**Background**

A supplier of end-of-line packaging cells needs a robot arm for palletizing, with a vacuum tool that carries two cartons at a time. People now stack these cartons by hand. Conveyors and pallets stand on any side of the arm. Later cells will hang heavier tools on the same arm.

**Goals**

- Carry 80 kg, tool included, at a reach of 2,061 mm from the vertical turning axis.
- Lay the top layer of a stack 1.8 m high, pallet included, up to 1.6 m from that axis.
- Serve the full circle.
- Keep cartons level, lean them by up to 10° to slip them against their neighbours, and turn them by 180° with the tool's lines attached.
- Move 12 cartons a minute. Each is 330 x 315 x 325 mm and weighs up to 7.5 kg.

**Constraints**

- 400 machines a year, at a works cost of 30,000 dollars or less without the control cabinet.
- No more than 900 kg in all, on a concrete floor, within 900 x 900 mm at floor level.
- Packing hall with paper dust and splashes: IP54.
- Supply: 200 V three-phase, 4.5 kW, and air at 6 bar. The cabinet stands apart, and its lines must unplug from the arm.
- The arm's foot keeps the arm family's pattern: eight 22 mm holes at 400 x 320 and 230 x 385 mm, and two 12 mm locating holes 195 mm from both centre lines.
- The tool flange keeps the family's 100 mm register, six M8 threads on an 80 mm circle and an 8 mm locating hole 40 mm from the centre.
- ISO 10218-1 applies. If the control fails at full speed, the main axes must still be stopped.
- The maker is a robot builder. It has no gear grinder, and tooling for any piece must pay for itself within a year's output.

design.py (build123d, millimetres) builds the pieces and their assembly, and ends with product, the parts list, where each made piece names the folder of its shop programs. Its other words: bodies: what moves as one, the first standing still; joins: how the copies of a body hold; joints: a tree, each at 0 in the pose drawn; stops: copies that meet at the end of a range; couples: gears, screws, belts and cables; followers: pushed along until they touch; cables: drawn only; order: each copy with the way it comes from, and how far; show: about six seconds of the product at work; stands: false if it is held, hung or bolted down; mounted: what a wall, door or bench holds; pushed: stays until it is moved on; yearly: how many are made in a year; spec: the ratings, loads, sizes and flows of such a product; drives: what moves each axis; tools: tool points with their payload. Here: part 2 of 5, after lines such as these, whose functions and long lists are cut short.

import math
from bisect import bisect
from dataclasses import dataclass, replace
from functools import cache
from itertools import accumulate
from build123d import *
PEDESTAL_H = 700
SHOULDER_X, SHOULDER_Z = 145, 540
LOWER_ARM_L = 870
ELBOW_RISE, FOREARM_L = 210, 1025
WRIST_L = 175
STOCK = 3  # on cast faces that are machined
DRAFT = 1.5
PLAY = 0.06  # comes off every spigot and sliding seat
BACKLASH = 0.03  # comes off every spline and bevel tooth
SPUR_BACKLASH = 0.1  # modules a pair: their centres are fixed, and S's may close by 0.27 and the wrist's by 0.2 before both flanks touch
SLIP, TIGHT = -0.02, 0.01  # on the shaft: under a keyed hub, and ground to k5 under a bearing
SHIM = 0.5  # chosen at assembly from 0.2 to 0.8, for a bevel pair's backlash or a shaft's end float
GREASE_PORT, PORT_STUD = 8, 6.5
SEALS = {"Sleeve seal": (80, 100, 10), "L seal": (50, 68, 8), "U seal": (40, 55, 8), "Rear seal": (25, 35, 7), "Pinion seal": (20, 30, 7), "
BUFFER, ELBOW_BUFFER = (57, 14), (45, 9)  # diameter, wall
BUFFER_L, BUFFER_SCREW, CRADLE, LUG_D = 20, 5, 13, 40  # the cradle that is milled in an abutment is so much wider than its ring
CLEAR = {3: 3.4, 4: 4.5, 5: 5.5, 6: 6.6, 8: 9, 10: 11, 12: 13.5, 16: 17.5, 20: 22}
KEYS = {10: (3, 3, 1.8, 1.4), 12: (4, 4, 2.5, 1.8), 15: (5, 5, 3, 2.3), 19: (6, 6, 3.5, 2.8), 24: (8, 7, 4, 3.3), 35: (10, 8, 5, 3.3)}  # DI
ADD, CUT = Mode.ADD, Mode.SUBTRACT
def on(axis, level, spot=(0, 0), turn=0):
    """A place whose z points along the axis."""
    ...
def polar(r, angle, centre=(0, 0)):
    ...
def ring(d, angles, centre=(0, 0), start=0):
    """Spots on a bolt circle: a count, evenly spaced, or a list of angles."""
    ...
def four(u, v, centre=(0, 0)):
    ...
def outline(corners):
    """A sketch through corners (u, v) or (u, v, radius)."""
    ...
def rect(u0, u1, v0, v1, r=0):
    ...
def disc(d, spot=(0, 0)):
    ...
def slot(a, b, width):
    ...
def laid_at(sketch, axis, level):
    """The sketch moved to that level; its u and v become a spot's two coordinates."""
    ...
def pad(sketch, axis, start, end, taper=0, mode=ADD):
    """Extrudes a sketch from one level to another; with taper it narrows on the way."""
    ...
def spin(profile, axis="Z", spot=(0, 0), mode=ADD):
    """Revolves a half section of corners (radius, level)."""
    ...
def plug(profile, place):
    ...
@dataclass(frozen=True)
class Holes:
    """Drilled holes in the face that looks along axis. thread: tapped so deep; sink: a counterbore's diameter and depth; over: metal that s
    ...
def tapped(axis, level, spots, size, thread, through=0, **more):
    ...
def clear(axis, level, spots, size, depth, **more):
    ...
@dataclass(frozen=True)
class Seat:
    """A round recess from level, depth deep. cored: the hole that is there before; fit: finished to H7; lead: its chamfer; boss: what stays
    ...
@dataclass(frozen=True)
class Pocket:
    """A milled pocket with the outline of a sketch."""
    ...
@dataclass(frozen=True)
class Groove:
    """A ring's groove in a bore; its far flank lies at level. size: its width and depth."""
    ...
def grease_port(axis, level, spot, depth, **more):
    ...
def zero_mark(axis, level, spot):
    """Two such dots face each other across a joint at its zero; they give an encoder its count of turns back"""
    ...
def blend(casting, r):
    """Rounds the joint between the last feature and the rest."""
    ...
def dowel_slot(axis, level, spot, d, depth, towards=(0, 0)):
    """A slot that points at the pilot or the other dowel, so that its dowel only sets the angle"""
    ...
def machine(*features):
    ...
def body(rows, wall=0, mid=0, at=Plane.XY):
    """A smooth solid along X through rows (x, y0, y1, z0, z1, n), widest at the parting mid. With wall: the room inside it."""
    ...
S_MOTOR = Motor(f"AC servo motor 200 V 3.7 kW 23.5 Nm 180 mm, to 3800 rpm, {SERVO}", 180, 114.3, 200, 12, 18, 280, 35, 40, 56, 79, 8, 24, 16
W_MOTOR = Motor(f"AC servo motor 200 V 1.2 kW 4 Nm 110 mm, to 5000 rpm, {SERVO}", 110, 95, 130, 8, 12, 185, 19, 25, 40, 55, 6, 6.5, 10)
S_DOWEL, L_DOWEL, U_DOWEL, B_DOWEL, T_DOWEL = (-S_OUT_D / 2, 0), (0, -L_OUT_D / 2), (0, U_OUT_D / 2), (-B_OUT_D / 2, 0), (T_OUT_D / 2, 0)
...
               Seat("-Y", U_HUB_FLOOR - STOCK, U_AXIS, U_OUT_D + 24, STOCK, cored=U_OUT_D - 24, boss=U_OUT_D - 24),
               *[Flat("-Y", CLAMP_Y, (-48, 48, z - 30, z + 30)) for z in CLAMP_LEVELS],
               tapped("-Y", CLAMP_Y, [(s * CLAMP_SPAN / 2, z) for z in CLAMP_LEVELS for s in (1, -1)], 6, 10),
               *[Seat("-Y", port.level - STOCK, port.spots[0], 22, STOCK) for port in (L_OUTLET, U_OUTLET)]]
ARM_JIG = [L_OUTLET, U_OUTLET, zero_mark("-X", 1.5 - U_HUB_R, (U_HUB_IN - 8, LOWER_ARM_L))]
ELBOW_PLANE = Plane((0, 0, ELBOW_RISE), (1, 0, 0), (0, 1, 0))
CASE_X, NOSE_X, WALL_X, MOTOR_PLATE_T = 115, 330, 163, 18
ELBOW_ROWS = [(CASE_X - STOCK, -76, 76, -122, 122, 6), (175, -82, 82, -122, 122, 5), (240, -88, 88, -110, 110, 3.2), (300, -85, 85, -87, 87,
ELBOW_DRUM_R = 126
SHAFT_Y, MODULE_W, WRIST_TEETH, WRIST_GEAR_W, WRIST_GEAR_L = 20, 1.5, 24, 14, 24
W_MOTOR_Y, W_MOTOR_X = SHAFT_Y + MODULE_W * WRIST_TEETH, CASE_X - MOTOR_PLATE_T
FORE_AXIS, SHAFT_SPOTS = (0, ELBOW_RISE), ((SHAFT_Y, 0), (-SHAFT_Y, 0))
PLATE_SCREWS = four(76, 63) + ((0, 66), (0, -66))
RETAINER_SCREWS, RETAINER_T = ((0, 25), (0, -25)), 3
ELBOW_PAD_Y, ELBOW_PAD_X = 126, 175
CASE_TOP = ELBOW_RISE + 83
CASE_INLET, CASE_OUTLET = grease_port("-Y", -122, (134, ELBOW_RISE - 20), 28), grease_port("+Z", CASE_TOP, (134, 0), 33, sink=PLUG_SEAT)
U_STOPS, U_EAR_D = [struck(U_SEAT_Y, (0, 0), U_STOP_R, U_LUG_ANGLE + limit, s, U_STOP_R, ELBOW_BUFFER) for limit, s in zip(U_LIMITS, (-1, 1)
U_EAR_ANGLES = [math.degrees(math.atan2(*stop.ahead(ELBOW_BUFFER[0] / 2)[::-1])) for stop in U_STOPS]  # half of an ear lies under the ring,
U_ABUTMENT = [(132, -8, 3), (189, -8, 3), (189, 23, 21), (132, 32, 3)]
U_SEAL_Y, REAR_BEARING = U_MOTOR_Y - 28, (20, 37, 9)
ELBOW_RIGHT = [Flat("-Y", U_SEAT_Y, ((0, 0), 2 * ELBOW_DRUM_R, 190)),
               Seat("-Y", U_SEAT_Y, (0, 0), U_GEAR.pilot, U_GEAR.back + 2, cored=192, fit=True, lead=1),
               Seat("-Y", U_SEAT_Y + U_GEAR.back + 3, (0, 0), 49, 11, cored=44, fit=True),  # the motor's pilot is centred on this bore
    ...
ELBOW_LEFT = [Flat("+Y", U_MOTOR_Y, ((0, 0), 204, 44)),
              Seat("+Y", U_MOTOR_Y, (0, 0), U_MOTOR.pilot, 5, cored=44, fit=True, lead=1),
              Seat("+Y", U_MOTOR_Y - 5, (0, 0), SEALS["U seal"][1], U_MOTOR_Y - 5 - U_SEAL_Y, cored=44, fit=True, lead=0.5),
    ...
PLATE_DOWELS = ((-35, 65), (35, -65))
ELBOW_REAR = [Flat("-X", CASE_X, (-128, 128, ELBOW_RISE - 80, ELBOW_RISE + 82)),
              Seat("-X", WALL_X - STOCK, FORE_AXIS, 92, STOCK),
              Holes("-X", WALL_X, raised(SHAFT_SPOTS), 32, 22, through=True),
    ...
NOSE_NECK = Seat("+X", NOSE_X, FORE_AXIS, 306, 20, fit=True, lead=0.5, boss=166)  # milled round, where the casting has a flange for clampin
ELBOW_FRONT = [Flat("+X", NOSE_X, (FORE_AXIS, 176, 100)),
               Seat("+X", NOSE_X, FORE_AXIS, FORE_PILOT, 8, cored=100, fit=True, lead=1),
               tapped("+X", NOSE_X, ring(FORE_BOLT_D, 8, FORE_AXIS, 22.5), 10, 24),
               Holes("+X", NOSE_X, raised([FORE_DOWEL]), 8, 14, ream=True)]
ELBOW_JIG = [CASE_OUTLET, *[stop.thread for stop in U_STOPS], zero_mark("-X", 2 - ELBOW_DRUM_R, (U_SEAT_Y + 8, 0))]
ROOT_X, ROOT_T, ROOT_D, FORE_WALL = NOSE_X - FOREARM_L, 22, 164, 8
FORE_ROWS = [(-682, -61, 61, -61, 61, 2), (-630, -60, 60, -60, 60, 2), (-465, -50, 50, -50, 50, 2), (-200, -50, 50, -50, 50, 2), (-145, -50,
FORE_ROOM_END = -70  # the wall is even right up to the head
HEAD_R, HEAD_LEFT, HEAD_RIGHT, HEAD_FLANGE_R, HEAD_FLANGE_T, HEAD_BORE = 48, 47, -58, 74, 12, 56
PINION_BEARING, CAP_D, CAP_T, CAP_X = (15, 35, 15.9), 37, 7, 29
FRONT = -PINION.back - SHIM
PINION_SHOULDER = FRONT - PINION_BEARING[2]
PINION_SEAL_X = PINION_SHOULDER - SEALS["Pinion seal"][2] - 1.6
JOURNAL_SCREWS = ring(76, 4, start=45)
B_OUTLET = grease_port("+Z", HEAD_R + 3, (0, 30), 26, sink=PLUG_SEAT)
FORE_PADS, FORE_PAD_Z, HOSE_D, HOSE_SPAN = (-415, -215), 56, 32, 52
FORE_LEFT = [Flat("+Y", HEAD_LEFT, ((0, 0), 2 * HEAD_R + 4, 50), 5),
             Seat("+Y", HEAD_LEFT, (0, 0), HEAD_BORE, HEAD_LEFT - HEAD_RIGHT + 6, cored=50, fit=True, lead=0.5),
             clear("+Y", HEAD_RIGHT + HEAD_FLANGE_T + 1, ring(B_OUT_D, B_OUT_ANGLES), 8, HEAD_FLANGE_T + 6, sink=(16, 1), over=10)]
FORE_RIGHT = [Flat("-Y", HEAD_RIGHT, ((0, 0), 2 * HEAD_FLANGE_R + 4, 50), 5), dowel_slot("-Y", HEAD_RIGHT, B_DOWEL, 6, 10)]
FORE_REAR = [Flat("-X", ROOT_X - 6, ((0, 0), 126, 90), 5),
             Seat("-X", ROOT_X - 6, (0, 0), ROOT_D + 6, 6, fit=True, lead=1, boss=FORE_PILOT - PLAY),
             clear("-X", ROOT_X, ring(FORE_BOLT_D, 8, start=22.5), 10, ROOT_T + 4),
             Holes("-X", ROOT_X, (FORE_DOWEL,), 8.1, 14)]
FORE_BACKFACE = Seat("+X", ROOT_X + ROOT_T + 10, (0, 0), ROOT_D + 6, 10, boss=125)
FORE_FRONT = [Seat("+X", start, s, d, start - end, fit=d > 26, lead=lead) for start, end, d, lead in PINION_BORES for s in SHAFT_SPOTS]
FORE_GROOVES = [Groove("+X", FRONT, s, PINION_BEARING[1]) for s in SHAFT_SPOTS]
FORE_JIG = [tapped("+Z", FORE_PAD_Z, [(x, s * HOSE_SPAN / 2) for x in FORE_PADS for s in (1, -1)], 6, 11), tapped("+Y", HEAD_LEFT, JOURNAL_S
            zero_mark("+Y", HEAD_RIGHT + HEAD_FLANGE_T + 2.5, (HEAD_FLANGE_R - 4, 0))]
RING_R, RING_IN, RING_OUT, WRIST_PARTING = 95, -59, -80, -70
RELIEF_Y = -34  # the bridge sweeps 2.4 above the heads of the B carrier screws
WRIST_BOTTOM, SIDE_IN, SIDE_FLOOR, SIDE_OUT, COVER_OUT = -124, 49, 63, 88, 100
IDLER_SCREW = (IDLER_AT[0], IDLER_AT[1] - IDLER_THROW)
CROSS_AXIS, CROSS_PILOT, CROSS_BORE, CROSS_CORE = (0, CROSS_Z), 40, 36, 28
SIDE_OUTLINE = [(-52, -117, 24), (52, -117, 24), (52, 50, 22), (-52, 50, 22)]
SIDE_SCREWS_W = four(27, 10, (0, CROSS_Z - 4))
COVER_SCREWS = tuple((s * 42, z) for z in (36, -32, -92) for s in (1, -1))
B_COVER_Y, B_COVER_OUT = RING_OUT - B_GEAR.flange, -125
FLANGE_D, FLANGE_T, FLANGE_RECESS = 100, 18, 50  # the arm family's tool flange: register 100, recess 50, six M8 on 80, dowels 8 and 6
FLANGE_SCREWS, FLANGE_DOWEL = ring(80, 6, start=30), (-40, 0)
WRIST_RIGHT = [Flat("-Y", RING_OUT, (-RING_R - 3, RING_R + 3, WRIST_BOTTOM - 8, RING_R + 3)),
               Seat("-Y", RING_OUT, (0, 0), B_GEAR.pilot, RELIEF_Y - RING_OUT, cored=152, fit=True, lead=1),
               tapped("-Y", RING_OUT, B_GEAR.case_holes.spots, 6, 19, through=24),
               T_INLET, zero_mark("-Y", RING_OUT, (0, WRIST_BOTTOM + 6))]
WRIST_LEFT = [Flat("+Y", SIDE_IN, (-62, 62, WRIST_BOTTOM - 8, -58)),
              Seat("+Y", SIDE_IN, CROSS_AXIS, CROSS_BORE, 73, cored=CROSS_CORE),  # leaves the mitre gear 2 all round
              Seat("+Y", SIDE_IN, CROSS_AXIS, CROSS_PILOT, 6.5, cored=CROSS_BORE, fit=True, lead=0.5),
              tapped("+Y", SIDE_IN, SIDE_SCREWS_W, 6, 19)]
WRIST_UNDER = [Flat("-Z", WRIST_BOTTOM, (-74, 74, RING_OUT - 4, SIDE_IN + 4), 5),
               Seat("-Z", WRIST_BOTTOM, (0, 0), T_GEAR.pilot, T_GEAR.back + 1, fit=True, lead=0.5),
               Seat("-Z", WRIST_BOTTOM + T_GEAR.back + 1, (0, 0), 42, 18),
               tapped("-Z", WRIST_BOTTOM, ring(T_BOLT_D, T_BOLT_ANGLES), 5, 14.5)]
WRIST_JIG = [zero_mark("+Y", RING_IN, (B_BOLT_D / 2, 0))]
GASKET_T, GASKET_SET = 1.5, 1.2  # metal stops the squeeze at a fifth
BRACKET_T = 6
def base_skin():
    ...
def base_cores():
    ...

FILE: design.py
@cache
def make_base():
    with BuildPart() as base:
        add(base_skin())
        add(base_cores(), mode=CUT)
        machine(*BASE_UNDER, *BASE_TOP, *BASE_REAR, *BASE_HATCH, *BASE_JIG)
    return base.part


def upright_profile(inset=0):
    """The shoulder disc and the web under it, seen from the side."""
    r = L_DISC_R - inset
    front, rear = polar(r, -30, L_AXIS), polar(r, 236, L_AXIS)
    foot = (front[0] - (front[1] - RIM_TOP + 12) * math.tan(math.radians(27)), RIM_TOP - 12)
    return Face(Wire([Edge.make_three_point_arc(front, polar(r, 100, L_AXIS), rear), *Wire.make_polygon([rear, (rear[0], foot[1]), foot, front], close=False).edges()]))


def flare(inset=0):
    """The turret's front swells from the rim toward the shoulder disc."""
    return [(0, TURRET_Z + 5), (TURRET_R - 3 - inset, TURRET_Z + 5), (TURRET_R - 4 - inset, 345, 90), (360 - inset, 500), (360 - inset, 730), (0, 730)]


@cache
def turret_upright():
    with BuildPart() as upright:
        pad(upright_profile(), "Y", L_SEAT_Y, GUSSET_Y)
        spin(flare(), mode=Mode.INTERSECT)
        pad(outline([(0, 730), (0, SHOULDER_Z + 5, 30), (GUSSET_Y - 1, 430, 30), (GUSSET_Y - 1, 250), (140, 250), (140, 730)]), "X", -60, 340, mode=CUT)
        with BuildPart(mode=Mode.PRIVATE) as room:
            pad(upright_profile(GUSSET_T), "Y", 0.5, GUSSET_Y + 5)
            pad(rect(-60, 150, 270, 600), "Y", 0.5, GUSSET_Y + 5)
            spin(flare(GUSSET_T), mode=Mode.INTERSECT)
        add(room.part.moved(Pos(0, -0.5, 0)), mode=CUT)
        spin([(0, L_SEAT_Y - STOCK), (L_DISC_R - 2, L_SEAT_Y - STOCK), (L_DISC_R - 2, L_SEAT_Y + 1), (0, L_SEAT_Y + 1)], "Y", L_AXIS)
        boss = Pos(*L_AXIS) * Rot(0, 0, -L_MOTOR_TURN) * (rect(-94, 94, -94, 94, 36))
        pad(boss, "Y", -2, L_MOTOR_Y + STOCK, 3)
        blend(upright, 6)
        pad(rect(90, 262, 400, 414), "Y", -2, 48, 3)  # the shelf under the motor
        pad(outline(HORN), "Y", L_SEAT_Y, L_SEAT_Y + 40)
        pad(outline(STOP_EAR), "Y", L_SEAT_Y, L_SEAT_Y + STOP_EAR_T)
        for stop, abutment in zip(L_STOPS, L_ABUTMENTS):
            pad(outline(abutment), "Y", L_SEAT_Y + 1, L_SEAT_Y - BUFFER_L)
            pad(disc(BUFFER[0], stop.spot), "Y", L_SEAT_Y + 1, L_SEAT_Y - STOCK)
        spin([(0, DOME), (48, DOME), (48, DOME + 24, 6), (20, DOME + 48), (0, DOME + 48)], mode=CUT)  # room for the sleeve's mouth
    return upright.part


def hub_relief(wall):
    """Room for the lower arm's hub."""
    r, y = L_HUB_R + 6 + wall, L_SEAT_Y - STOCK - 1 + wall
    spin([(0, y), (r - 1, y), (r, y - 60), (0, y - 60)], "Y", L_AXIS, mode=CUT)


@cache
def turret_plate():
    with BuildPart() as plate:
        spin([(0, TURRET_Z - STOCK), (TURRET_R, TURRET_Z - STOCK), (TURRET_R - 1, RIM_TOP, 5), (200, RIM_TOP + 3, 12), (168, DECK, 10), (129, DECK, 3), (126, DOME - 0.5, 14), (0, DOME - 0.5)])
        pad(rect(-300, 300, -TURRET_SIDE - STOCK - 1, TURRET_SIDE + STOCK + 1), "Z", TURRET_Z - STOCK, DOME + 5, 1, mode=Mode.INTERSECT)
        pad(rect(-128, 128, -TURRET_SIDE - STOCK, TURRET_SIDE + STOCK, 8), "Z", TURRET_Z - STOCK, RIM_TOP + 1, 1.2)
        hub_relief(0)
        for x, y in four(BLOCK_X, TURRET_SIDE - 48):
            pad(rect(x - 19, x + 19, y - 50.5, y + 50.5, 6), "Z", RIM_TOP - 10, BLOCK_BOSS_TOP, 1.2)
        pad(Pos(*S_MOTOR_AT) * Rot(0, 0, S_MOTOR_ANGLE) * rect(-93, 94, -94, 94, 44), "Z", TURRET_Z - STOCK, DOME + STOCK, DRAFT)
        spin([(0, RIM_TOP - 10), (22, RIM_TOP - 10), (21, DECK - 12, 6), (0, DECK - 12)], "Z", (DOG_R - 1, 0))  # takes the dog's seat
    return plate.part


@cache
def turret_skin():
    with BuildPart() as turret:
        add([turret_plate(), turret_upright()])
    return turret.part


@cache
def turret_cores():
    under = TURRET_Z - STOCK
    with BuildPart() as gear_room:
        spin([(0, under - 30), (200, under - 30), (203, under), (196, RIM_TOP - 12, 6), (161, DECK - 16, 4), (160, under - 2), (0, under - 2)])
        spin([(0, 284), (85, 284, 8), (85, DOME), (0, DOME)], "Z", S_MOTOR_AT, CUT)  # the floor of the pinion's pocket shuts the grease in
        spin([(0, under), (22, under), (26, DECK), (0, DECK)], "Z", (DOG_R - 2, 0), CUT)
        room, neck = MODULE_S * (CENTRE_TEETH + 2) / 2 + 6, SLEEVE_SEAT / 2
        spin([(0, under - 10), (126, under - 10), (126, 295), (room, 299), (room, DOME - 16, 8), (neck, DOME - 16), (neck, DOME + 4), (neck - 2, DOME + 30), (0, DOME + 30)])
        hub_relief(13)
        for spot in S_MOTOR_SCREWS[1:3]:
            spin([(0, DOME - 36), (12, DOME - 36, 4), (13, DOME), (0, DOME)], "Z", spot, CUT)
        spin([(0, 297), (72, 297, 8), (72, DOME - 20, 8), (38, DOME - 20), (38, DOME + 5), (36, DOME + 30), (0, DOME + 30)], "Z", S_MOTOR_AT)
    with BuildPart() as shoulder_room:
        floor = L_SEAT_Y + L_GEAR.back + 2
        spin([(0, L_SEAT_Y - 10), (138, L_SEAT_Y - 10), (138, floor + 2, 3), (27, floor + 2), (27, L_MOTOR_Y + 10), (0, L_MOTOR_Y + 10)], "Y", L_AXIS)
        pad(rect(128, 196, DECK + 3, 376, 12), "Y", L_SEAT_Y + 44, 5)
        pad(rect(128, 164, DECK + 3, 376, 12), "Y", L_SEAT_Y + 14, 5)
    return [gear_room.part, *shoulder_room.part.solids()]


@cache
def make_turret():
    with BuildPart() as turret:
        add(turret_skin())
        add(turret_cores(), mode=CUT)
        machine(*TURRET_UNDER, TURRET_BOLTS, *TURRET_TOP, *TURRET_RIGHT, *TURRET_LEFT, *TURRET_JIG)
    return turret.part


def hub_profile(r, inside, outside, edge):
    return [(0, inside + STOCK), (r - (inside - ARM_PARTING) / 40, inside + STOCK), (r, ARM_PARTING), (r - 1, outside, edge), (0, outside)]


@cache
def lower_arm_skin():
    with BuildPart() as arm:
        add(body(ARM_ROWS, mid=ARM_PARTING, at=ARM_PLANE))
        for hub, spot in ((hub_profile(L_HUB_R, L_HUB_IN, L_HUB_OUT, 20), (0, 0)), (hub_profile(U_HUB_R, U_HUB_IN, U_HUB_OUT, 12), U_AXIS)):
            spin(hub, "Y", spot)
            blend(arm, 8)
        for z in CLAMP_LEVELS:
            pad(rect(-44, 44, z - 26, z + 26, 12), "Y", -225, CLAMP_Y - STOCK, 4)
            blend(arm, 4)
        pad(rect(-13, 13, 182, 236, 8), "Y", -135, ZERO_PAD_Y, 4)  # carries the zero pointer
        blend(arm, 3)
        for spot, foot, top in (*((s, -140, L_SEAT_Y - LUG_GAP) for s in L_LUGS), (U_LUG, -170, U_SEAT_Y - LUG_GAP)):
            spin([(0, foot), (LUG_D / 2 + (top - foot) / 16, foot), (LUG_D / 2 - 1, top, 4), (0, top)], "Y", spot)
            blend(arm, 3)
    return arm.part


@cache
def lower_arm_cores():
    with BuildPart() as room:
        add(body(ARM_ROOM, ARM_WALL, ARM_PARTING, ARM_PLANE))
        pad(rect(-35, 35, CLAMP_LEVELS[0] - 17, CLAMP_LEVELS[0] + 17, 10), "Y", -225, CLAMP_Y + CLAMP_PAD_T, 4)  # hollows the tall pad of the lower clamp
        pad(rect(U_LUG[0] - 32, U_LUG[0] + 32, U_LUG[1] - 32, LOWER_ARM_L, 12), "Y", -140, -182, mode=CUT)  # backs the elbow's stop lug
        for spot in L_LUGS:
            pad(disc(LUG_D + 16, spot), "Y", L_HUB_IN, -136, mode=CUT)  # and these the shoulder's
        for z in ARM_WINDOWS:
            spin([(0, -200), (ARM_WINDOW_D / 2 + 1, -200), (ARM_WINDOW_D / 2 - 2, -70), (0, -70)], "Y", (0, z))
    with BuildPart() as shoulder:
        spin([(0, L_HUB_IN + 25), (158, L_HUB_IN + 25), (160.5, L_HUB_IN), (159.5, L_HUB_IN - 22, 3), (118, L_HUB_IN - 22), (117, L_OUT_Y + STOCK, 3), (30, L_OUT_Y + STOCK), (30, L_OUT_Y - 6, 3), (0, L_OUT_Y - 6)], "Y")
    wells = [plug([(0, -ARM_PARTING + floor - STOCK), (r, -ARM_PARTING + floor - STOCK, 6), (r + 1, 0), (r - 2, -85), (0, -85)], on("+Y", ARM_PARTING, spot))
             for spot, r, floor in (((0, 0), 134, L_HUB_FLOOR), (U_AXIS, 94, U_HUB_FLOOR))]
    elbow = plug([(0, 25), (78, 25), (81, 0), (80, U_OUT_Y - U_HUB_IN + STOCK, 3), (25, U_OUT_Y - U_HUB_IN + STOCK), (25, U_OUT_Y - U_HUB_IN - 6, 3), (0, U_OUT_Y - U_HUB_IN - 6)], on("+Y", U_HUB_IN, U_AXIS))
    return [room.part, shoulder.part, elbow, *wells]


@cache
def make_lower_arm():
    with BuildPart() as arm:
        add(lower_arm_skin())
        add(lower_arm_cores(), mode=CUT)
        machine(*ARM_INSIDE, *ARM_OUTSIDE, *ARM_JIG)
    return arm.part


ELBOW_WEB = [(40, 60), (122, 118), (122, 200), (292, 200), (292, 128, 10), (92, -80)]


@cache
def elbow_skin():
    with BuildPart() as elbow:
        add(body(ELBOW_ROWS, at=ELBOW_PLANE))
        pad(outline([(NOSE_X + STOCK - 0.1, 0), (NOSE_X + 1.5, 90), (NOSE_X + 9, 90), (NOSE_X + 9, -90), (NOSE_X + 1.5, -90)]), "Z", 100, 320, mode=CUT)
        spin([(0, U_SEAT_Y - STOCK), (ELBOW_DRUM_R - 2.5, U_SEAT_Y - STOCK), (ELBOW_DRUM_R, 0), (ELBOW_DRUM_R - 0.5, 3), (100, 3), (98, U_MOTOR_Y + STOCK), (0, U_MOTOR_Y + STOCK)], "Y")
        pad(outline(ELBOW_WEB), "Y", 0, -62, DRAFT)
        pad(outline(ELBOW_WEB), "Y", 0, 2, DRAFT)
        for angle, s in zip(U_EAR_ANGLES, (-1, 1)):
            ear = Rot(0, 0, angle) * outline([(100, -42), (U_STOP_R + U_EAR_D / 2, -U_EAR_D / 2 + 2, 24), (U_STOP_R + U_EAR_D / 2, U_EAR_D / 2 - 2, 24), (100, 42)])
            pad(ear, "Y", 0, U_SEAT_Y - STOCK, DRAFT)
            pad(ear, "Y", 0, 2, DRAFT)
            pad(Rot(0, 0, angle) * outline([(u, s * v, r) for u, v, r in U_ABUTMENT]), "Y", U_SEAT_Y, U_SEAT_Y - BUFFER_L, DRAFT)
        pad(disc(22, CASE_OUTLET.spots[0]), "Z", CASE_TOP - 12, CASE_TOP, 3)
        for side in (1, -1):
            pad(rect(ELBOW_PAD_X - 19, ELBOW_PAD_X + 19, ELBOW_RISE - 42, ELBOW_RISE + 42, 12), "Y", side * 100, side * (ELBOW_PAD_Y + STOCK), 4)
            blend(elbow, 3)
    return elbow.part


@cache
def elbow_cores():
    with BuildPart() as gear_room:
        pad(rect(-98, 98, ELBOW_RISE - 52, ELBOW_RISE + 52, 44), "X", CASE_X - 10, WALL_X - STOCK)
        pad(rect(-98, 98, ELBOW_RISE - 36, ELBOW_RISE + 36, 30), "X", WALL_X - STOCK, WALL_X + 4)
        pad(disc(88, FORE_AXIS), "X", WALL_X - STOCK, WALL_X + 5, mode=CUT)
        with BuildPart(mode=Mode.PRIVATE) as rear_print:
            for side in (1, -1):
                pad(rect(CASE_X - 48, CASE_X + 2, ELBOW_RISE - 82, ELBOW_RISE + 82), "Y", 0, side * 130, 1)
            add(elbow_skin(), mode=CUT)
        add(rear_print.part)
    with BuildPart() as nose_room:
        add(body([(WALL_X + 19, -83, 83, -112, 112, 4.6), (240, -87, 87, -106, 106, 3.2), (298, -82, 82, -84, 84, 2)], 11, at=ELBOW_PLANE))
        spin([(0, 290), (50, 290), (50, NOSE_X + 40), (0, NOSE_X + 43)], "X", FORE_AXIS)
        pad(outline([(186, 160), (270, 160), (270, 124, 8), (136, -16, 5), (120, 70, 20), (140, 116, 10), (186, 116, 6)]), "Y", -9, -51)
    floor = U_SEAT_Y + U_GEAR.back + 2
    with BuildPart() as reducer_room:
        spin([(0, U_SEAT_Y - 30), (94, U_SEAT_Y - 30), (96, U_SEAT_Y), (96, floor + 2, 3), (22, floor + 2), (22, U_MOTOR_Y + 4), (20, U_MOTOR_Y + 30), (0, U_MOTOR_Y + 30)], "Y")
    return [gear_room.part, nose_room.part, reducer_room.part]


@cache
def make_elbow_housing():
    with BuildPart() as elbow:
        add(elbow_skin())
        add(elbow_cores(), mode=CUT)
        machine(*ELBOW_RIGHT, *ELBOW_LEFT, *ELBOW_REAR, *ELBOW_FRONT, NOSE_NECK, *ELBOW_JIG)
    return elbow.part


def upright_disc(axis, start, end, r):
    """A disc that stands across the parting z = 0, with draft on both faces."""
    fall, h = r / 60, r + 1
    with BuildPart(mode=Mode.PRIVATE) as flange:
        pad(disc(2 * r), axis, start, end)
        pad(outline([(start, 0), (start + fall, -h), (end - fall, -h), (end, 0), (end - fall, h), (start + fall, h)]), "Y" if axis == "X" else "X", -h, h, mode=Mode.INTERSECT)
    return flange.part


@cache
def forearm_skin():
    with BuildPart() as arm:
        add(body(FORE_ROWS))
        add([upright_disc("X", ROOT_X - 10, ROOT_X, 59), upright_disc("X", ROOT_X - 3.5, ROOT_X + ROOT_T + 3.5, ROOT_D / 2)])
        add([upright_disc("Y", HEAD_RIGHT - 4, HEAD_RIGHT + HEAD_FLANGE_T + 2.5, HEAD_FLANGE_R), upright_disc("Y", HEAD_RIGHT, HEAD_LEFT + 3.5, HEAD_R)])
        blend(arm, 4)
        for x in FORE_PADS:
            pad(rect(x - 19, x + 19, -38, 38, 12), "Z", 26, FORE_PAD_Z, 6)
            blend(arm, 5)
        pad(disc(20, B_OUTLET.spots[0]), "Z", HEAD_R - 8, B_OUTLET.level, 6)
    return arm.part

@cache
def forearm_cores():
    with BuildPart() as core:
        add(body([(ROOT_X + ROOT_T + 2, -58, 58, -58, 58, 2), *FORE_ROWS[1:]], FORE_WALL))
        split(bisect_by=Plane.YZ.offset(FORE_ROOM_END), keep=Keep.BOTTOM)
        for x in FORE_PADS:
            pad(rect(x - 14, x + 14, -40, 40, 10), "Z", FORE_PAD_Z - 21, FORE_PAD_Z, mode=CUT)
        spin([(0, ROOT_X - 73), (45, ROOT_X - 70), (45, ROOT_X + ROOT_T + 6), (0, ROOT_X + ROOT_T + 6)], "X")
        spin([(0, HEAD_RIGHT - 42), (25, HEAD_RIGHT - 40), (25, HEAD_LEFT + 40), (0, HEAD_LEFT + 42)], "Y")
        for spot in SHAFT_SPOTS:
            pad(disc(20, spot), "X", -78, 0)
    return [core.part]


@cache
def make_forearm():
    with BuildPart() as arm:
        add(forearm_skin())
        add(forearm_cores(), mode=CUT)
        machine(*FORE_LEFT, *FORE_RIGHT, *FORE_REAR, FORE_BACKFACE, *FORE_FRONT, *FORE_GROOVES, *FORE_JIG)
    return arm.part


def bridge_section(half, top, bottom):
    side = [(half, bottom), (half - 1, -107, 14), (36, top - 13, 20), (17, top, 14)]
    return outline(side + [(-c[0], *c[1:]) for c in side[::-1]])


@cache
def wrist_skin():
    cheek = [polar(RING_R, -22), polar(RING_R, 202)]
    face = Face(Wire([Edge.make_three_point_arc(cheek[0], (0, RING_R), cheek[1]), *Wire.make_polygon([cheek[1], (-71, WRIST_BOTTOM - 5.5), (71, WRIST_BOTTOM - 5.5), cheek[0]], close=False).edges()]))
    with BuildPart() as wrist:
        pad(face, "Y", WRIST_PARTING, RING_IN, 3)
        fillet(wrist.edges().group_by(Axis.Y)[-1], 3)
        pad(face, "Y", WRIST_PARTING, RING_OUT - STOCK, DRAFT)
        loft([laid_at(bridge_section(half, top, bottom), "Y", y) for y, half, top, bottom in ((WRIST_PARTING, 70.5, -60, WRIST_BOTTOM - 5), (14, 68.5, -62, WRIST_BOTTOM - 3), (SIDE_IN + STOCK, 55, -63, WRIST_BOTTOM - 2))], ruled=True)
    return wrist.part


@cache
def wrist_cores():
    relief = RELIEF_Y - WRIST_PARTING
    return [plug([(0, relief), (76, relief, 3), (76, 0), (74, -40), (0, -40)], on("+Y", WRIST_PARTING)),
            plug([(0, 40), (CROSS_CORE / 2 - 1.5, 40), (CROSS_CORE / 2, 0), (CROSS_CORE / 2, -SIDE_IN - 21, 8), (0, -SIDE_IN - 21)], on("+Y", SIDE_IN, CROSS_AXIS))]


@cache
def make_wrist_body():
    with BuildPart() as wrist:
        add(wrist_skin())
        add(wrist_cores(), mode=CUT)
        machine(*WRIST_RIGHT, *WRIST_LEFT, *WRIST_UNDER, *WRIST_JIG)
    return wrist.part


# ================================================================ plates and sheet
def plate(sketch, thickness, *features):
    with BuildPart() as piece:
        pad(sketch, "Z", 0, thickness)
        machine(*features)
    return piece.part


def pierced(sketch, *openings):
    with BuildSketch() as blank:
        add(sketch)
        add(list(openings), mode=CUT)
    return blank.face()


def discs(d, spots):
    return [disc(d, s) for s in spots]


def cut_corners(side, corner):
    h, c = side / 2, side / 2 - corner
    return outline([(h, -c), (h, c), (c, h), (-c, h), (-h, c), (-h, -c), (-c, -h), (c, -h)])


PED_TOP_HOLES = [tapped("+Z", PED_TOP_T, FOOT_BOLTS, 20, PED_TOP_T, through=PED_TOP_T), Holes("+Z", PED_TOP_T, FOOT_DOWELS[:1], 12, PED_TOP_T, through=True, ream=True)]
PED_TOP_SLOT = dowel_slot("+Z", PED_TOP_T, FOOT_DOWELS[1], 12, 20, FOOT_DOWELS[0])
LEAN = math.radians(PED_LEAN)
PED_WALL_H = PEDESTAL_H - PED_TOP_T - PED_FOOT_T
PED_WALL_L = (PED_WALL_H - PED_WALL_T * math.sin(LEAN)) / math.cos(LEAN)
PED_INSIDE = PED_WAIST / 2 - PED_WALL_T + PED_WALL_H * math.tan(LEAN)  # from the middle to a wall's inner foot


def pedestal_top_blank():
    return pierced(cut_corners(PED_TOP, PED_CORNER), disc(260))


def make_pedestal_top():
    return plate(pedestal_top_blank(), PED_TOP_T, *PED_TOP_HOLES, PED_TOP_SLOT)


def make_pedestal_wall():
    """Each of the four butts against the inner face of the next."""
    top = PED_INSIDE - PED_WALL_L * math.sin(LEAN)
    return plate(outline([(0.1 - PED_INSIDE, 0), (PED_INSIDE + PED_WALL_T, 0), (top + PED_WALL_T, PED_WALL_L), (0.1 - top, PED_WALL_L)]), PED_WALL_T)


def make_pedestal_foot():
    return plate(pierced(cut_corners(PED_FOOT, 70), rect(-240, 240, -240, 240, 60), *discs(22, PED_ANCHORS)), PED_FOOT_T)


PANEL_EDGE = (-BOX_W / 2 + 2, BOX_W / 2 - 2, 2, BOX_H - 4, 6)
BOARD_SCREWS = tuple((BOARD_AT[0] + u, BOARD_AT[1] + v) for u, v in BOARD_HOLES)
PANEL_HOLES = [tapped("+Z", PANEL_T, PLUG_SCREWS + FIELDBUS_SCREWS, 4, PANEL_T, through=PANEL_T)]
HATCH_HOLES = Holes("+Z", PANEL_T, BOARD_SCREWS, 4.2, PANEL_T, through=True, ream=True)


def housing_cut(size, gap=0):
    u, v = HOUSING_CUT[0] / 2 - gap, (size + HOUSING_CUT[1]) / 2 - gap
    return rect(-u, u, -v, v, 3)


def panel_blank():
    return pierced(rect(*PANEL_EDGE), *[Pos(*spot) * housing_cut(size) for spot, size in HOUSINGS.values()], disc(37, USER_PLUG), disc(20, FIELDBUS), disc(16.5, AIR_PORT), *discs(CLEAR[6], (*PANEL_SCREWS, EARTH_STUD)))


def make_connector_panel():
    return plate(panel_blank(), PANEL_T, *PANEL_HOLES)


def make_panel_gasket():
    return plate(pierced(rect(*PANEL_EDGE), rect(-114, 114, 26, BOX_H - 28, 12), *discs(12.2, PANEL_SCREWS)), GASKET_T)


def hatch_blank():
    return pierced(rect(*hatch_area(HATCH_LAND), 11), *discs(CLEAR[6], HATCH_SCREWS))


def make_hatch_cover():
    return plate(hatch_blank(), PANEL_T, HATCH_HOLES)


def make_hatch_gasket():
    return plate(pierced(rect(*hatch_area(HATCH_LAND), 11), rect(*hatch_area(), 12), *discs(12.2, HATCH_SCREWS)), GASKET_T)


def fieldbus_blank():
    return pierced(rect(-22, 22, -22, 22, 4), *discs(CLEAR[4], four(16, 16)))


def make_fieldbus_cover():
    return plate(fieldbus_blank(), FIELDBUS_T)


def make_fieldbus_gasket():
    return plate(pierced(fieldbus_blank(), disc(22)), GASKET_T)


def make_stop_lever():
    half = LEVER_W / 2
    return plate(pierced(outline([(-24, -22, 20), (24, -22, 20), (42, -half, 20), (LEVER_L + half, -half, half), (LEVER_L + half, half, half), (42, half, 20), (24, 22, 20), (-24, 22, 20)]), disc(PIVOT_D + 0.4)), LEVER_T)


def buffer_hole(size):
    return clear("+Z", BUFFER_L, [((size[0] - size[1]) / 2, 0)], BUFFER_SCREW, BUFFER_L)


def buffer_ring(size):
    d, wall = size
    return plate(pierced(disc(d), disc(d - 2 * wall)), BUFFER_L, buffer_hole(size))


def make_stop_buffer():
    return buffer_ring(BUFFER)


def make_elbow_buffer():
    return buffer_ring(ELBOW_BUFFER)


def make_zero_pointer():
    """It points at the turret's dot when L is at zero."""
    return plate(pierced(outline([(-8, 232, 3), (-8, 189), (0, 177, 0.8), (8, 189), (8, 232, 3)]), *discs(CLEAR[6], POINTER_SCREWS)), POINTER_T)


def make_battery_board():
    return plate(pierced(rect(-BOARD[0] / 2, BOARD[0] / 2, -BOARD[1] / 2, BOARD[1] / 2), *discs(3.2, BOARD_HOLES), *discs(2.6, HOLDER_PEGS)), BOARD_T)


def make_bearing_retainer():
    return plate(pierced(outline([(-26, -24, 6), (0, -35, 10), (26, -24, 6), (26, 24, 6), (0, 35, 10), (-26, 24, 6)]), *discs(33, SHAFT_SPOTS), *discs(CLEAR[5], RETAINER_SCREWS)), RETAINER_T)


JUNCTION_RISE, LEAD_CLAMP_RISE, L_LEAD_RISE, S_LEAD_RISE = 146, 62, 16, 38
JUNCTION_PLATE_HOLES = tapped("+Z", BRACKET_T, [(0, rise + s * span / 2) for rise, span in ((JUNCTION_RISE, BRACKET_SPAN), (LEAD_CLAMP_RISE, CLAMP_SPAN)) for s in (1, -1)], 6, BRACKET_T, through=BRACKET_T)
BRACKET_FOOT = ((BRACKET_SPAN / 2, 0), (-BRACKET_SPAN / 2, 0))


def junction_plate_blank():
    return pierced(rect(-36, 36, -12, JUNCTION_RISE + 50, 8), *discs(CLEAR[6], BRACKET_FOOT))


def make_junction_plate():
    return plate(junction_plate_blank(), BRACKET_T, JUNCTION_PLATE_HOLES)


ANGLE_W, ANGLE_TOE, ANGLE_WEB, ANGLE_END = 72, 12, 26, 36
HARNESS_Y, CLAMP_RISE, AIR_RISE, CLAMP_H = -292, 20, 41, 52
TURRET_REACH, ELBOW_REACH = -HARNESS_Y - TURRET_SIDE, -HARNESS_Y - ELBOW_PAD_Y
# The turret's bracket leans back: its clamp points up at the shoulder, so the harness's loop stays above the S stop when the lower arm lies forward
TURRET_ANGLE_W, TURRET_WEB, TURRET_TILT = 66, 34, 20


def angle_holes(reach, web):
    return tapped("+Y", web + BRACKET_T, [(0, reach + s * CLAMP_SPAN / 2) for s in (1, -1)], 6, BRACKET_T, through=BRACKET_T)


def foot_screws(tilt):
    return ring(BRACKET_SPAN, 2, start=-tilt)


def angle_bracket(reach, width=ANGLE_W, web=ANGLE_WEB, tilt=0):
    """Its toe runs with the foot's two screws, at tilt to the bend."""
    t, back = BRACKET_T, web + BRACKET_T
    with BuildPart() as bracket:
        pad(outline([(-width, 0), (back, 0, 2 * t), (back, reach + ANGLE_END), (web, reach + ANGLE_END), (web, t, t), (-width, t)]), "X", -width / 2, width / 2)
        split(bisect_by=Plane((0, 0, 0), z_dir=(*polar(1, 90 - tilt), 0)).offset(-ANGLE_TOE))
        machine(clear("+Z", t, foot_screws(tilt), 6, t), angle_holes(reach, web))
    return bracket.part


def make_turret_bracket():
    return angle_bracket(TURRET_REACH, TURRET_ANGLE_W, TURRET_WEB, TURRET_TILT)


def make_elbow_bracket():
    return angle_bracket(ELBOW_REACH)


# ================================================================ milled pieces
SWIVEL_FLANGE_BOTTOM, CARRIER_Z = BASE_H - SWIVEL_SPIGOT_H, TURRET_Z - S_GEAR.front
S_INLET = grease_port("-Y", -SWIVEL_FLANGE_D / 2, (-8, CARRIER_Z - 11), 76)  # a groove leads it on under the reducer
SWIVEL_FLANGE_UPPER = [Seat("+Z", SWIVEL_FLANGE_TOP, (0, 0), S_GEAR.carrier, SWIVEL_FLANGE_TOP - CARRIER_Z, cored=SLEEVE_BORE, fit=True, lead=1),
                       Seat("+Z", CARRIER_Z, (0, 0), SLEEVE_SEAT, CARRIER_Z - SWIVEL_FLANGE_BOTTOM, cored=SLEEVE_BORE, fit=True, lead=0.5),
                       Pocket("+Z", CARRIER_Z, slot((S_INLET.spots[0][0], -68), (S_INLET.spots[0][0], -102), 10), 15),
                       dowel_slot("+Z", CARRIER_Z, S_DOWEL, 12, 16), Holes("+Z", SWIVEL_FLANGE_TOP, (FLANGE_PIN,), 10.02, SWIVEL_FLANGE_TOP - BASE_H + 1, through=True, ream=True),
                       clear("+Z", CARRIER_Z, S_GEAR.out_holes.spots, 16, CARRIER_Z - SWIVEL_FLANGE_BOTTOM),
                       clear("+Z", SWIVEL_FLANGE_TOP, SWIVEL_BOLTS, 12, SWIVEL_FLANGE_TOP - BASE_H)]
SWIVEL_FLANGE_UNDER = [Seat("-Z", SWIVEL_FLANGE_BOTTOM, (0, 0), SWIVEL_FLANGE_D + 8, SWIVEL_SPIGOT_H, fit=True, lead=1, boss=BASE_BORE - 3 * PLAY)]


def make_swivel_flange():
    with BuildPart() as flange:
        pad(disc(SWIVEL_FLANGE_D), "Z", SWIVEL_FLANGE_BOTTOM, SWIVEL_FLANGE_TOP)
        machine(*SWIVEL_FLANGE_UPPER, *SWIVEL_FLANGE_UNDER, S_INLET)
    return flange.part


BLOCK_HOLES = clear("+Z", BLOCK[2], [(0, z - BLOCK_Z) for _, z in BLOCK_SCREWS[:2]], 10, BLOCK[2], sink=(17, 10.5))


def block_outline():
    return rect(-BLOCK[0] / 2, BLOCK[0] / 2, -BLOCK[1] / 2, BLOCK[1] / 2, 6)


def make_shipping_block():
    return plate(block_outline(), BLOCK[2], BLOCK_HOLES)


W_MOTOR_SPOTS = ((W_MOTOR_Y, 0), (-W_MOTOR_Y, 0))
MOTOR_PLATE_CUTS = [*[Seat("+Z", MOTOR_PLATE_T, s, W_MOTOR.pilot, MOTOR_PLATE_T, fit=True, lead=0.5) for s in W_MOTOR_SPOTS],
                    tapped("+Z", MOTOR_PLATE_T, [p for s in W_MOTOR_SPOTS for p in ring(W_MOTOR.bolts, 4, s, 45)], 8, MOTOR_PLATE_T, through=MOTOR_PLATE_T),
                    clear("+Z", MOTOR_PLATE_T, PLATE_SCREWS, 6, MOTOR_PLATE_T, sink=(11, 6.5)),
                    Holes("+Z", MOTOR_PLATE_T, tuple((y, -z) for y, z in PLATE_DOWELS), 6.05, MOTOR_PLATE_T, through=True, ream=True)]


def motor_plate_outline():
    return rect(-120, 120, -75, 75, 36)


def make_motor_plate():
    return plate(motor_plate_outline(), MOTOR_PLATE_T, *MOTOR_PLATE_CUTS)


SHAFT_AXES, SHAFT_BEARING, END_BEARING, SUPPORT_BEARING = ((0, 0), CROSS_AXIS), (15, 32, 9), (15, 28, 7), (50, 65, 7)
JOURNAL_D, JOURNAL_T, SPIGOT_Y = 90, 8, SIDE_IN - 6
SUPPORT_Y, CROSS_SEAL_Y = HEAD_LEFT + JOURNAL_T + 1, SPIGOT_Y + 2
SIDE_CASE_OUTER = [Pocket("+Y", SIDE_OUT, rect(-34, 34, -111, 26, 11), SIDE_OUT - SIDE_FLOOR),
                   Holes("+Y", SIDE_FLOOR, (CROSS_AXIS,), 24, SIDE_FLOOR - SPIGOT_Y, through=True),
                   Seat("+Y", SIDE_FLOOR, CROSS_AXIS, *SHAFT_BEARING[1:], cored=24, fit=True, lead=0.4),
                   Seat("+Y", SIDE_FLOOR - SHAFT_BEARING[2], CROSS_AXIS, SEALS["Cross seal"][1], SIDE_FLOOR - SHAFT_BEARING[2] - CROSS_SEAL_Y, cored=24, fit=True),
                   clear("+Y", SIDE_FLOOR, SIDE_SCREWS_W, 6, SIDE_FLOOR - SIDE_IN, sink=(11, 6.5)),
                   tapped("+Y", SIDE_FLOOR, [IDLER_SCREW], 4, 8),
                   tapped("+Y", SIDE_OUT, COVER_SCREWS, 5, 16),
                   Holes("+Y", SIDE_OUT, ((42, 2), (-42, -62)), 5, 10, ream=True)]
# An X-ring AS568-153 runs on the journal's ground rim, and keeps water from the support bearing and the belt; it goes in packed with grease
X_RING, X_RING_Y, X_RING_GROOVE, RIM_GAP = (88.57, 2.62), SIDE_IN + 3, (3, 2.3), 0.2  # bore and section; its middle; the groove's width, and its depth from the rim
SIDE_CASE_INNER = [Seat("-Y", SIDE_IN, (0, 0), JOURNAL_D + 2 * RIM_GAP, SUPPORT_Y - SIDE_IN, fit=True, lead=0.5),
                   Groove("-Y", X_RING_Y + X_RING_GROOVE[0] / 2, (0, 0), JOURNAL_D + 2 * RIM_GAP, (X_RING_GROOVE[0], X_RING_GROOVE[1] - RIM_GAP), "X-ring"),
                   Seat("-Y", SUPPORT_Y, (0, 0), SUPPORT_BEARING[1], SIDE_FLOOR - SUPPORT_Y + 0.5, fit=True, lead=0.5)]  # the support bearing's outer ring floats here


def make_side_case():
    with BuildPart() as case:
        pad(outline(SIDE_OUTLINE), "Y", SIDE_IN, SIDE_OUT)
        s = (CROSS_PILOT - PLAY) / 2
        spin([(0, SPIGOT_Y), (s - 0.5, SPIGOT_Y), (s, SPIGOT_Y + 0.5), (s, SIDE_IN), (0, SIDE_IN)], "Y", CROSS_AXIS)
        machine(*SIDE_CASE_OUTER, *SIDE_CASE_INNER)
    return case.part


COVER_EDGE, COVER_STEP, COVER_SEAT, BROW_Z, BROW_ANGLE = 3, 4, 6, 24, 8
SIDE_COVER_INNER = [*[Seat("-Y", SIDE_OUT, s, END_BEARING[1], END_BEARING[2] + SHIM, fit=True, lead=0.4) for s in SHAFT_AXES], *[Seat("-Y", SIDE_OUT + END_BEARING[2] + SHIM, s, 23, 1) for s in SHAFT_AXES],
                    replace(SIDE_CASE_OUTER[-1], axis="-Y", d=5.05, depth=6)]
SIDE_COVER_OUTER = [Seat("+Y", COVER_OUT, CROSS_AXIS, 66, COVER_STEP, boss=48), tapped("+Y", COVER_OUT, ((18, -48), (-18, -48)), 5, 6),
                    *[clear("+Y", COVER_OUT, spots, 5, COVER_OUT - SIDE_OUT, sink=(d, COVER_SEAT)) for spots, d in ((COVER_SCREWS[:2], 10), (COVER_SCREWS[2:], 16))]]


def make_side_cover():
    with BuildPart() as cover:
        pad(outline(SIDE_OUTLINE), "Y", SIDE_OUT, COVER_OUT)
        chamfer(cover.edges().group_by(Axis.Y)[-1], COVER_EDGE)
        pad(outline([(COVER_OUT, BROW_Z), polar(40, 90 + BROW_ANGLE, (COVER_OUT, BROW_Z)), (COVER_OUT, BROW_Z + 40)]), "X", -60, 60, mode=CUT)
        machine(*SIDE_COVER_INNER, *SIDE_COVER_OUTER)
    return cover.part


# ================================================================ turned pieces and gears
def turned(profile, *features):
    with BuildPart() as piece:
        spin(profile)
        machine(*features)
    return piece.part


def involute(radius, base):
    a = math.acos(min(base / radius, 1))
    return math.tan(a) - a


def flank(module, teeth, tip, thin=BACKLASH):
    """Radii and half angles of a 20 degree tooth, from its root to its tip."""
    pitch = module * teeth / 2
    base, root = pitch * math.cos(math.radians(20)), pitch - 1.25 * module
    half, low = (math.pi * module / 2 - thin) / (2 * pitch) + involute(pitch, base), max(base, root)
    radii = [low + (pitch + tip - low) * (k / 5) ** 1.5 for k in range(6)]
    return [(root, half)] * (root < base) + [(r, half - involute(r, base)) for r in radii]


def toothed(module, teeth, thin=BACKLASH):
    """A spur gear's outline, with a tooth on +x."""
    side, edges = flank(module, teeth, module, thin), []
    for k in range(teeth):
        rising, falling, next_root = ([polar(r, 360 * j / teeth + s * math.degrees(a)) for r, a in side] for j, s in ((k, -1), (k, 1), (k + 1, -1)))
        edges += [Edge.make_spline([Vector(*p) for p in rising]), Edge.make_three_point_arc(rising[-1], polar(side[-1][0], 360 * k / teeth), falling[-1]),
                  Edge.make_spline([Vector(*p) for p in falling[::-1]]), Edge.make_line(falling[0], next_root[0])]
    return Face(Wire(edges))


def keyway_section(bore):
    w, _, _, hub = KEYS[bore]
    r = 0.5 if bore > 15 else 0.15
    return outline([(0, -w / 2), (bore / 2 + hub, -w / 2, r), (bore / 2 + hub, w / 2, r), (0, w / 2)])


def keyway(bore, start, end):
    pad(keyway_section(bore), "Z", start, end, mode=CUT)


def key_sketch(shaft, middle, length, grow=0):
    w = KEYS[shaft][0] + grow
    return slot((0, middle - (length - w) / 2), (0, middle + (length - w) / 2), w)


def keyseat(shaft, middle, length):
    return Pocket("+X", shaft / 2, key_sketch(shaft, middle, length), KEYS[shaft][2])


def add_key(shaft, middle, length):
    _, h, sunk, _ = KEYS[shaft]
    pad(key_sketch(shaft, middle, length, -0.02), "X", shaft / 2 - sunk, shaft / 2 - sunk + h)


def gear_blank(module, teeth, bore, width, hub=0, length=0):
    r, b, end = module * (teeth + 2) / 2, bore / 2, length or width
    return [(b + 0.5, 0), (r, 0), (r, width), *([(hub / 2 + 1, width), (hub / 2, width + 1), (hub / 2, end - 2.5), (hub / 2 - 2.5, end)] if hub else []), (b + 0.5, end), (b, end - 0.5), (b, 0.5)]


def spur_gear(profile, module, teeth, keyed=0, features=()):
    with BuildPart() as gear:
        spin([(r + 1 if r > module * teeth / 2 else r, z) for r, z in profile])
        pad(toothed(module, teeth, SPUR_BACKLASH * module / 2), "Z", -1, 80, mode=Mode.INTERSECT)
        if keyed:
            keyway(keyed, -1, 80)
        machine(*features)
    return gear.part


S_PINION_W, CENTRE_WEB = 24, 12
S_PINION_L, WRIST_PINION_L, WRIST_HUB = S_MOTOR.reach - S_MOTOR.shoulder + 1, W_MOTOR.reach - W_MOTOR.shoulder + 1, 30  # the end screw clamps the hub, 1 beyond the shaft
S_PINION_PROFILE = gear_blank(MODULE_S, S_PINION_TEETH, S_MOTOR.shaft, S_PINION_W, 50, S_PINION_L)
WRIST_GEAR_PROFILE, WRIST_PINION_PROFILE = (gear_blank(MODULE_W, WRIST_TEETH, W_MOTOR.shaft, WRIST_GEAR_W, WRIST_HUB, length) for length in (WRIST_GEAR_L, WRIST_PINION_L))
CENTRE_PROFILE = [*gear_blank(MODULE_S, CENTRE_TEETH, CENTRE_BORE, S_GEAR_W)[:3], (64, S_GEAR_W), (64, CENTRE_WEB + 2), (62, CENTRE_WEB), (CENTRE_BORE / 2, CENTRE_WEB), (CENTRE_BORE / 2, 0.5)]
CENTRE_HOLES = clear("+Z", CENTRE_WEB, CENTRE_SCREWS, 6, CENTRE_WEB)


def make_swivel_pinion():
    return spur_gear(S_PINION_PROFILE, MODULE_S, S_PINION_TEETH, S_MOTOR.shaft)


def make_centre_gear():
    return spur_gear(CENTRE_PROFILE, MODULE_S, CENTRE_TEETH, features=[CENTRE_HOLES])


def make_wrist_gear():
    return spur_gear(WRIST_GEAR_PROFILE, MODULE_W, WRIST_TEETH, W_MOTOR.shaft)


def make_wrist_pinion():
    return spur_gear(WRIST_PINION_PROFILE, MODULE_W, WRIST_TEETH, W_MOTOR.shaft)


def stepped(steps, bore=0, edge=0.5):
    """A shaft's half section from (diameter, from, to); each step up has a lead-in."""
    out = []
    for k, (d, a, b) in enumerate(steps):
        before, after = steps[k - 1][0] if k else 0, steps[k + 1][0] if k + 1 < len(steps) else 0
        first, last = (min(edge, round((d - other) / 4, 2)) for other in (before, after))
        out += [(d / 2 - first, a), (d / 2, a + first)] if first > 0.2 else [(d / 2, a)]
        out += [(d / 2, b - last), (d / 2 - last, b)] if last > 0.2 else [(d / 2, b)]
    return [(bore / 2, steps[0][1]), *out, (bore / 2, steps[-1][2])]


SLEEVE_STEPS = [(SLEEVE_SEAT + 0.06, SLEEVE_BOTTOM, CARRIER_Z), (SLEEVE_D, CARRIER_Z, SEAL_Z - 4), (SLEEVE_SEAT, SEAL_Z - 4, SLEEVE_TOP)]
SLEEVE_PROFILE = [(SLEEVE_BORE / 2, SLEEVE_BOTTOM + 1), (SLEEVE_BORE / 2 + 1, SLEEVE_BOTTOM),
                  *stepped(SLEEVE_STEPS, edge=0.8)[1:-1],
                  (SLEEVE_BORE / 2 + 1, SLEEVE_TOP), (SLEEVE_BORE / 2, SLEEVE_TOP - 1)]


def make_cable_sleeve():
    return turned(SLEEVE_PROFILE)


LINER_D, LINER_L = SLEEVE_BORE - 0.5, SLEEVE_TOP - SLEEVE_BOTTOM


def make_sleeve_liner():
    """With the grommets that hold it, it keeps the twisting cables off the steel."""
    return plate(pierced(disc(LINER_D), disc(LINER_D - 2 * LINER_T)), LINER_L)


# The pinion shaft's splined tail slides in the drive shaft; a pilot and a funnel find each other inside the forearm.
SPLINE_MODULE, SPLINE_TEETH, SPLINE_FROM, SPLINE_TO, SPLINE_NECK = 1, 17, -98, -80, 14
PINION_SHAFT_STEPS = [(SPLINE_NECK, SPLINE_FROM - 6, SPLINE_FROM), (SPLINE_MODULE * (SPLINE_TEETH + 2), SPLINE_FROM, SPLINE_TO), (SPLINE_NECK, SPLINE_TO, PINION_SEAL_X - 2),
                      (SEALS["Pinion seal"][0], PINION_SEAL_X - 2, PINION_SHOULDER), (PINION_BEARING[0] + TIGHT, PINION_SHOULDER, FRONT - 0.2), (PINION.bore + SLIP, FRONT - 0.2, -PINION.tip)]
PINION_KEY, PINION_THREAD = (PINION.bore, -29.3, 20), tapped("+Z", -PINION.tip, [(0, 0)], 4, 11)


def make_pinion_shaft():
    with BuildPart() as shaft:
        spin([(r + (r == PINION_SHAFT_STEPS[1][0] / 2) * 0.01, z) for r, z in stepped(PINION_SHAFT_STEPS, edge=1)])
        pad(pierced(disc(24), toothed(SPLINE_MODULE, SPLINE_TEETH)), "Z", SPLINE_FROM - 1, SPLINE_TO + 1, mode=CUT)
        machine(PINION_THREAD, keyseat(*PINION_KEY))
    return shaft.part


REAR, SOCKET, SOCKET_FLOOR = WALL_X - FOREARM_L, SPLINE_TO + 7, SPLINE_FROM - 3  # from the wrist's centre
SOCKET_D, SOCKET_L, FUNNEL = SPLINE_MODULE * (SPLINE_TEETH - 2), 35, 5
# 30 thick, a shaft would whirl at 6,000 rpm; it turns at 4,420 at most.
DRIVE_SHAFT_STEPS = [(19 + SLIP, REAR - WRIST_GEAR_L + 1, REAR + 0.2), (REAR_BEARING[0] + TIGHT, REAR + 0.2, REAR + REAR_BEARING[2]), (SEALS["Rear seal"][0], REAR + REAR_BEARING[2], REAR + 21), (30, REAR + 21, SOCKET - SOCKET_L - 1), (28, SOCKET - SOCKET_L - 1, SOCKET)]
DRIVE_SHAFT_PROFILE = [*stepped(DRIVE_SHAFT_STEPS)[:-1], (SOCKET_D / 2 + FUNNEL, SOCKET), (SOCKET_D / 2, SOCKET - FUNNEL), (SOCKET_D / 2, SOCKET - SOCKET_L), (0, SOCKET - SOCKET_L)]
GEAR_KEY, DRIVE_SHAFT_THREAD = (19, REAR - 11.5, 18), tapped("-Z", DRIVE_SHAFT_STEPS[0][1], [(0, 0)], 6, 14)


def socket_section():
    side = flank(SPLINE_MODULE, SPLINE_TEETH, 1.25 * SPLINE_MODULE, 0)
    return outline([polar(r, 360 * k / SPLINE_TEETH + s * math.degrees(a)) for k in range(SPLINE_TEETH) for s in (-1, 1) for r, a in side[::-s]])


def make_drive_shaft():
    with BuildPart() as shaft:
        spin(DRIVE_SHAFT_PROFILE)
        pad(socket_section(), "Z", SOCKET_FLOOR, SOCKET, mode=CUT)
        machine(DRIVE_SHAFT_THREAD, keyseat(*GEAR_KEY))
    return shaft.part


PULLEY_Y, PULLEY_L = SIDE_FLOOR + 3, 22
PULLEY_END, PULLEY_KEY = (15 + SLIP, PULLEY_Y, PULLEY_Y + PULLEY_L + END_BEARING[2]), (15, PULLEY_Y + 11, 16)  # pulley and end bearing slide off
PITCH_BEARING_Y, CROSS_BEARING_Y = SHAFT_Y + CROWN.back + SHIM, SIDE_FLOOR - SHAFT_BEARING[2]
PITCH_SHOULDER = PITCH_BEARING_Y + SHAFT_BEARING[2]
PITCH_SHAFT_STEPS = [(CROWN.bore + SLIP, SHAFT_Y + CROWN.tip, PITCH_BEARING_Y), (SHAFT_BEARING[0] + TIGHT, PITCH_BEARING_Y, PITCH_SHOULDER), (SEALS["Pitch seal"][0], PITCH_SHOULDER, PULLEY_Y), PULLEY_END]
CROSS_SHAFT_STEPS = [(MITRE.bore + SLIP, MITRE.tip, MITRE.back + SHIM), (SEALS["Cross seal"][0], MITRE.back + SHIM, CROSS_BEARING_Y - 0.5), (SHAFT_BEARING[0] + TIGHT, CROSS_BEARING_Y - 0.5, SIDE_FLOOR), (19, SIDE_FLOOR, PULLEY_Y), PULLEY_END]
CROWN_KEY, MITRE_KEY = (CROWN.bore, SHAFT_Y + 20.5, 12), (MITRE.bore, 20.4, 14)


def nose_thread(steps):
    return tapped("-Z", steps[0][1], [(0, 0)], 4, 11)


def make_pitch_shaft():
    return turned(stepped(PITCH_SHAFT_STEPS), nose_thread(PITCH_SHAFT_STEPS), keyseat(*CROWN_KEY), keyseat(*PULLEY_KEY))


def make_cross_shaft():
    return turned(stepped(CROSS_SHAFT_STEPS), nose_thread(CROSS_SHAFT_STEPS), keyseat(*MITRE_KEY), keyseat(*PULLEY_KEY))


JOURNAL_END = PITCH_SHOULDER + 1 + SEALS["Pitch seal"][2]
JOURNAL_STEPS = [(HEAD_BORE - PLAY, HEAD_LEFT - 5, HEAD_LEFT), (JOURNAL_D, HEAD_LEFT, SUPPORT_Y - 1), (54, SUPPORT_Y - 1, SUPPORT_Y), (SUPPORT_BEARING[0] + TIGHT / 2, SUPPORT_Y, JOURNAL_END)]
JOURNAL_SEATS = SHAFT_BEARING[1] / 2, SEALS["Pitch seal"][1] / 2

JOURNAL_PROFILE = [(JOURNAL_SEATS[0] + 0.5, HEAD_LEFT - 5), *stepped(JOURNAL_STEPS)[1:-1], (JOURNAL_SEATS[1] + 0.5, JOURNAL_END), (JOURNAL_SEATS[1], JOURNAL_END - 0.5), (JOURNAL_SEATS[1], PITCH_SHOULDER + 1),
                   (13, PITCH_SHOULDER + 1), (13, PITCH_SHOULDER), (JOURNAL_SEATS[0], PITCH_SHOULDER), (JOURNAL_SEATS[0], HEAD_LEFT - 4.5)]
JOURNAL_GROOVE, JOURNAL_HOLES = Groove("-Z", PITCH_BEARING_Y, (0, 0), SHAFT_BEARING[1]), clear("+Z", SUPPORT_Y - 1, JOURNAL_SCREWS, 5, JOURNAL_T, sink=(10, 5))


def make_wrist_journal():
    """It closes the bevel gears' room, holds the pitch shaft's bearing and seal, and carries the side case on its outside."""
    return turned(JOURNAL_PROFILE, JOURNAL_GROOVE, JOURNAL_HOLES)


B_COVER_H, B_COVER_RIM = B_COVER_Y - B_COVER_OUT, 12
B_COVER_PROFILE = [(0, B_COVER_H), (76, B_COVER_H), (RING_R, B_COVER_H - 17), (RING_R, 0.5), (RING_R - 0.5, 0), (B_GEAR.pilot / 2 + 0.5, 0), (B_GEAR.pilot / 2, 0.5), (B_GEAR.pilot / 2, B_GEAR.back + 1), (B_GEAR.pilot / 2 - 10, B_COVER_H - 7), (0, B_COVER_H - 7)]
B_INLET = tapped("+Z", B_COVER_H, [(0, -40)], GREASE_PORT, 7, through=7)
B_COVER_HOLES = [clear("+Z", B_COVER_H, B_GEAR.case_holes.spots, 6, B_COVER_H, sink=(11, B_COVER_H - B_COVER_RIM)), B_INLET]


def make_wrist_cover():
    return turned(B_COVER_PROFILE, *B_COVER_HOLES)


CARRIER_FACE = WRIST_L + WRIST_BOTTOM - T_GEAR.front  # above the flange's face
FLANGE_PROFILE = [(FLANGE_RECESS / 2 + 0.5, 0), (FLANGE_D / 2 - 0.5, 0), (FLANGE_D / 2, 0.5), (FLANGE_D / 2, FLANGE_T - 0.5), (FLANGE_D / 2 - 0.5, FLANGE_T), (T_GEAR.carrier / 2 + 0.5, FLANGE_T), (T_GEAR.carrier / 2, FLANGE_T - 0.5), (T_GEAR.carrier / 2, CARRIER_FACE),
                  (0, CARRIER_FACE), (0, 8), (FLANGE_RECESS / 2, 8), (FLANGE_RECESS / 2, 0.5)]
T_OUTLET = tapped("-Z", 8, [(0, 0)], GREASE_PORT, CARRIER_FACE - 8, through=CARRIER_FACE - 8)
FLANGE_HOLES = [tapped("-Z", 0, FLANGE_SCREWS, 8, CARRIER_FACE, through=CARRIER_FACE), clear("-Z", 0, T_GEAR.out_holes.spots, 6, CARRIER_FACE, sink=(11, 7)),
                Holes("-Z", 0, (FLANGE_DOWEL,), 8, 12, ream=True), Holes("-Z", 0, ((42, 0),), 6, 10, ream=True), dowel_slot("-Z", 0, T_DOWEL, 6, CARRIER_FACE + 1), T_OUTLET]
FLANGE_MARK = zero_mark("-Y", -FLANGE_D / 2, (0, 11))


def make_tool_flange():
    return turned(FLANGE_PROFILE, *FLANGE_HOLES, FLANGE_MARK)
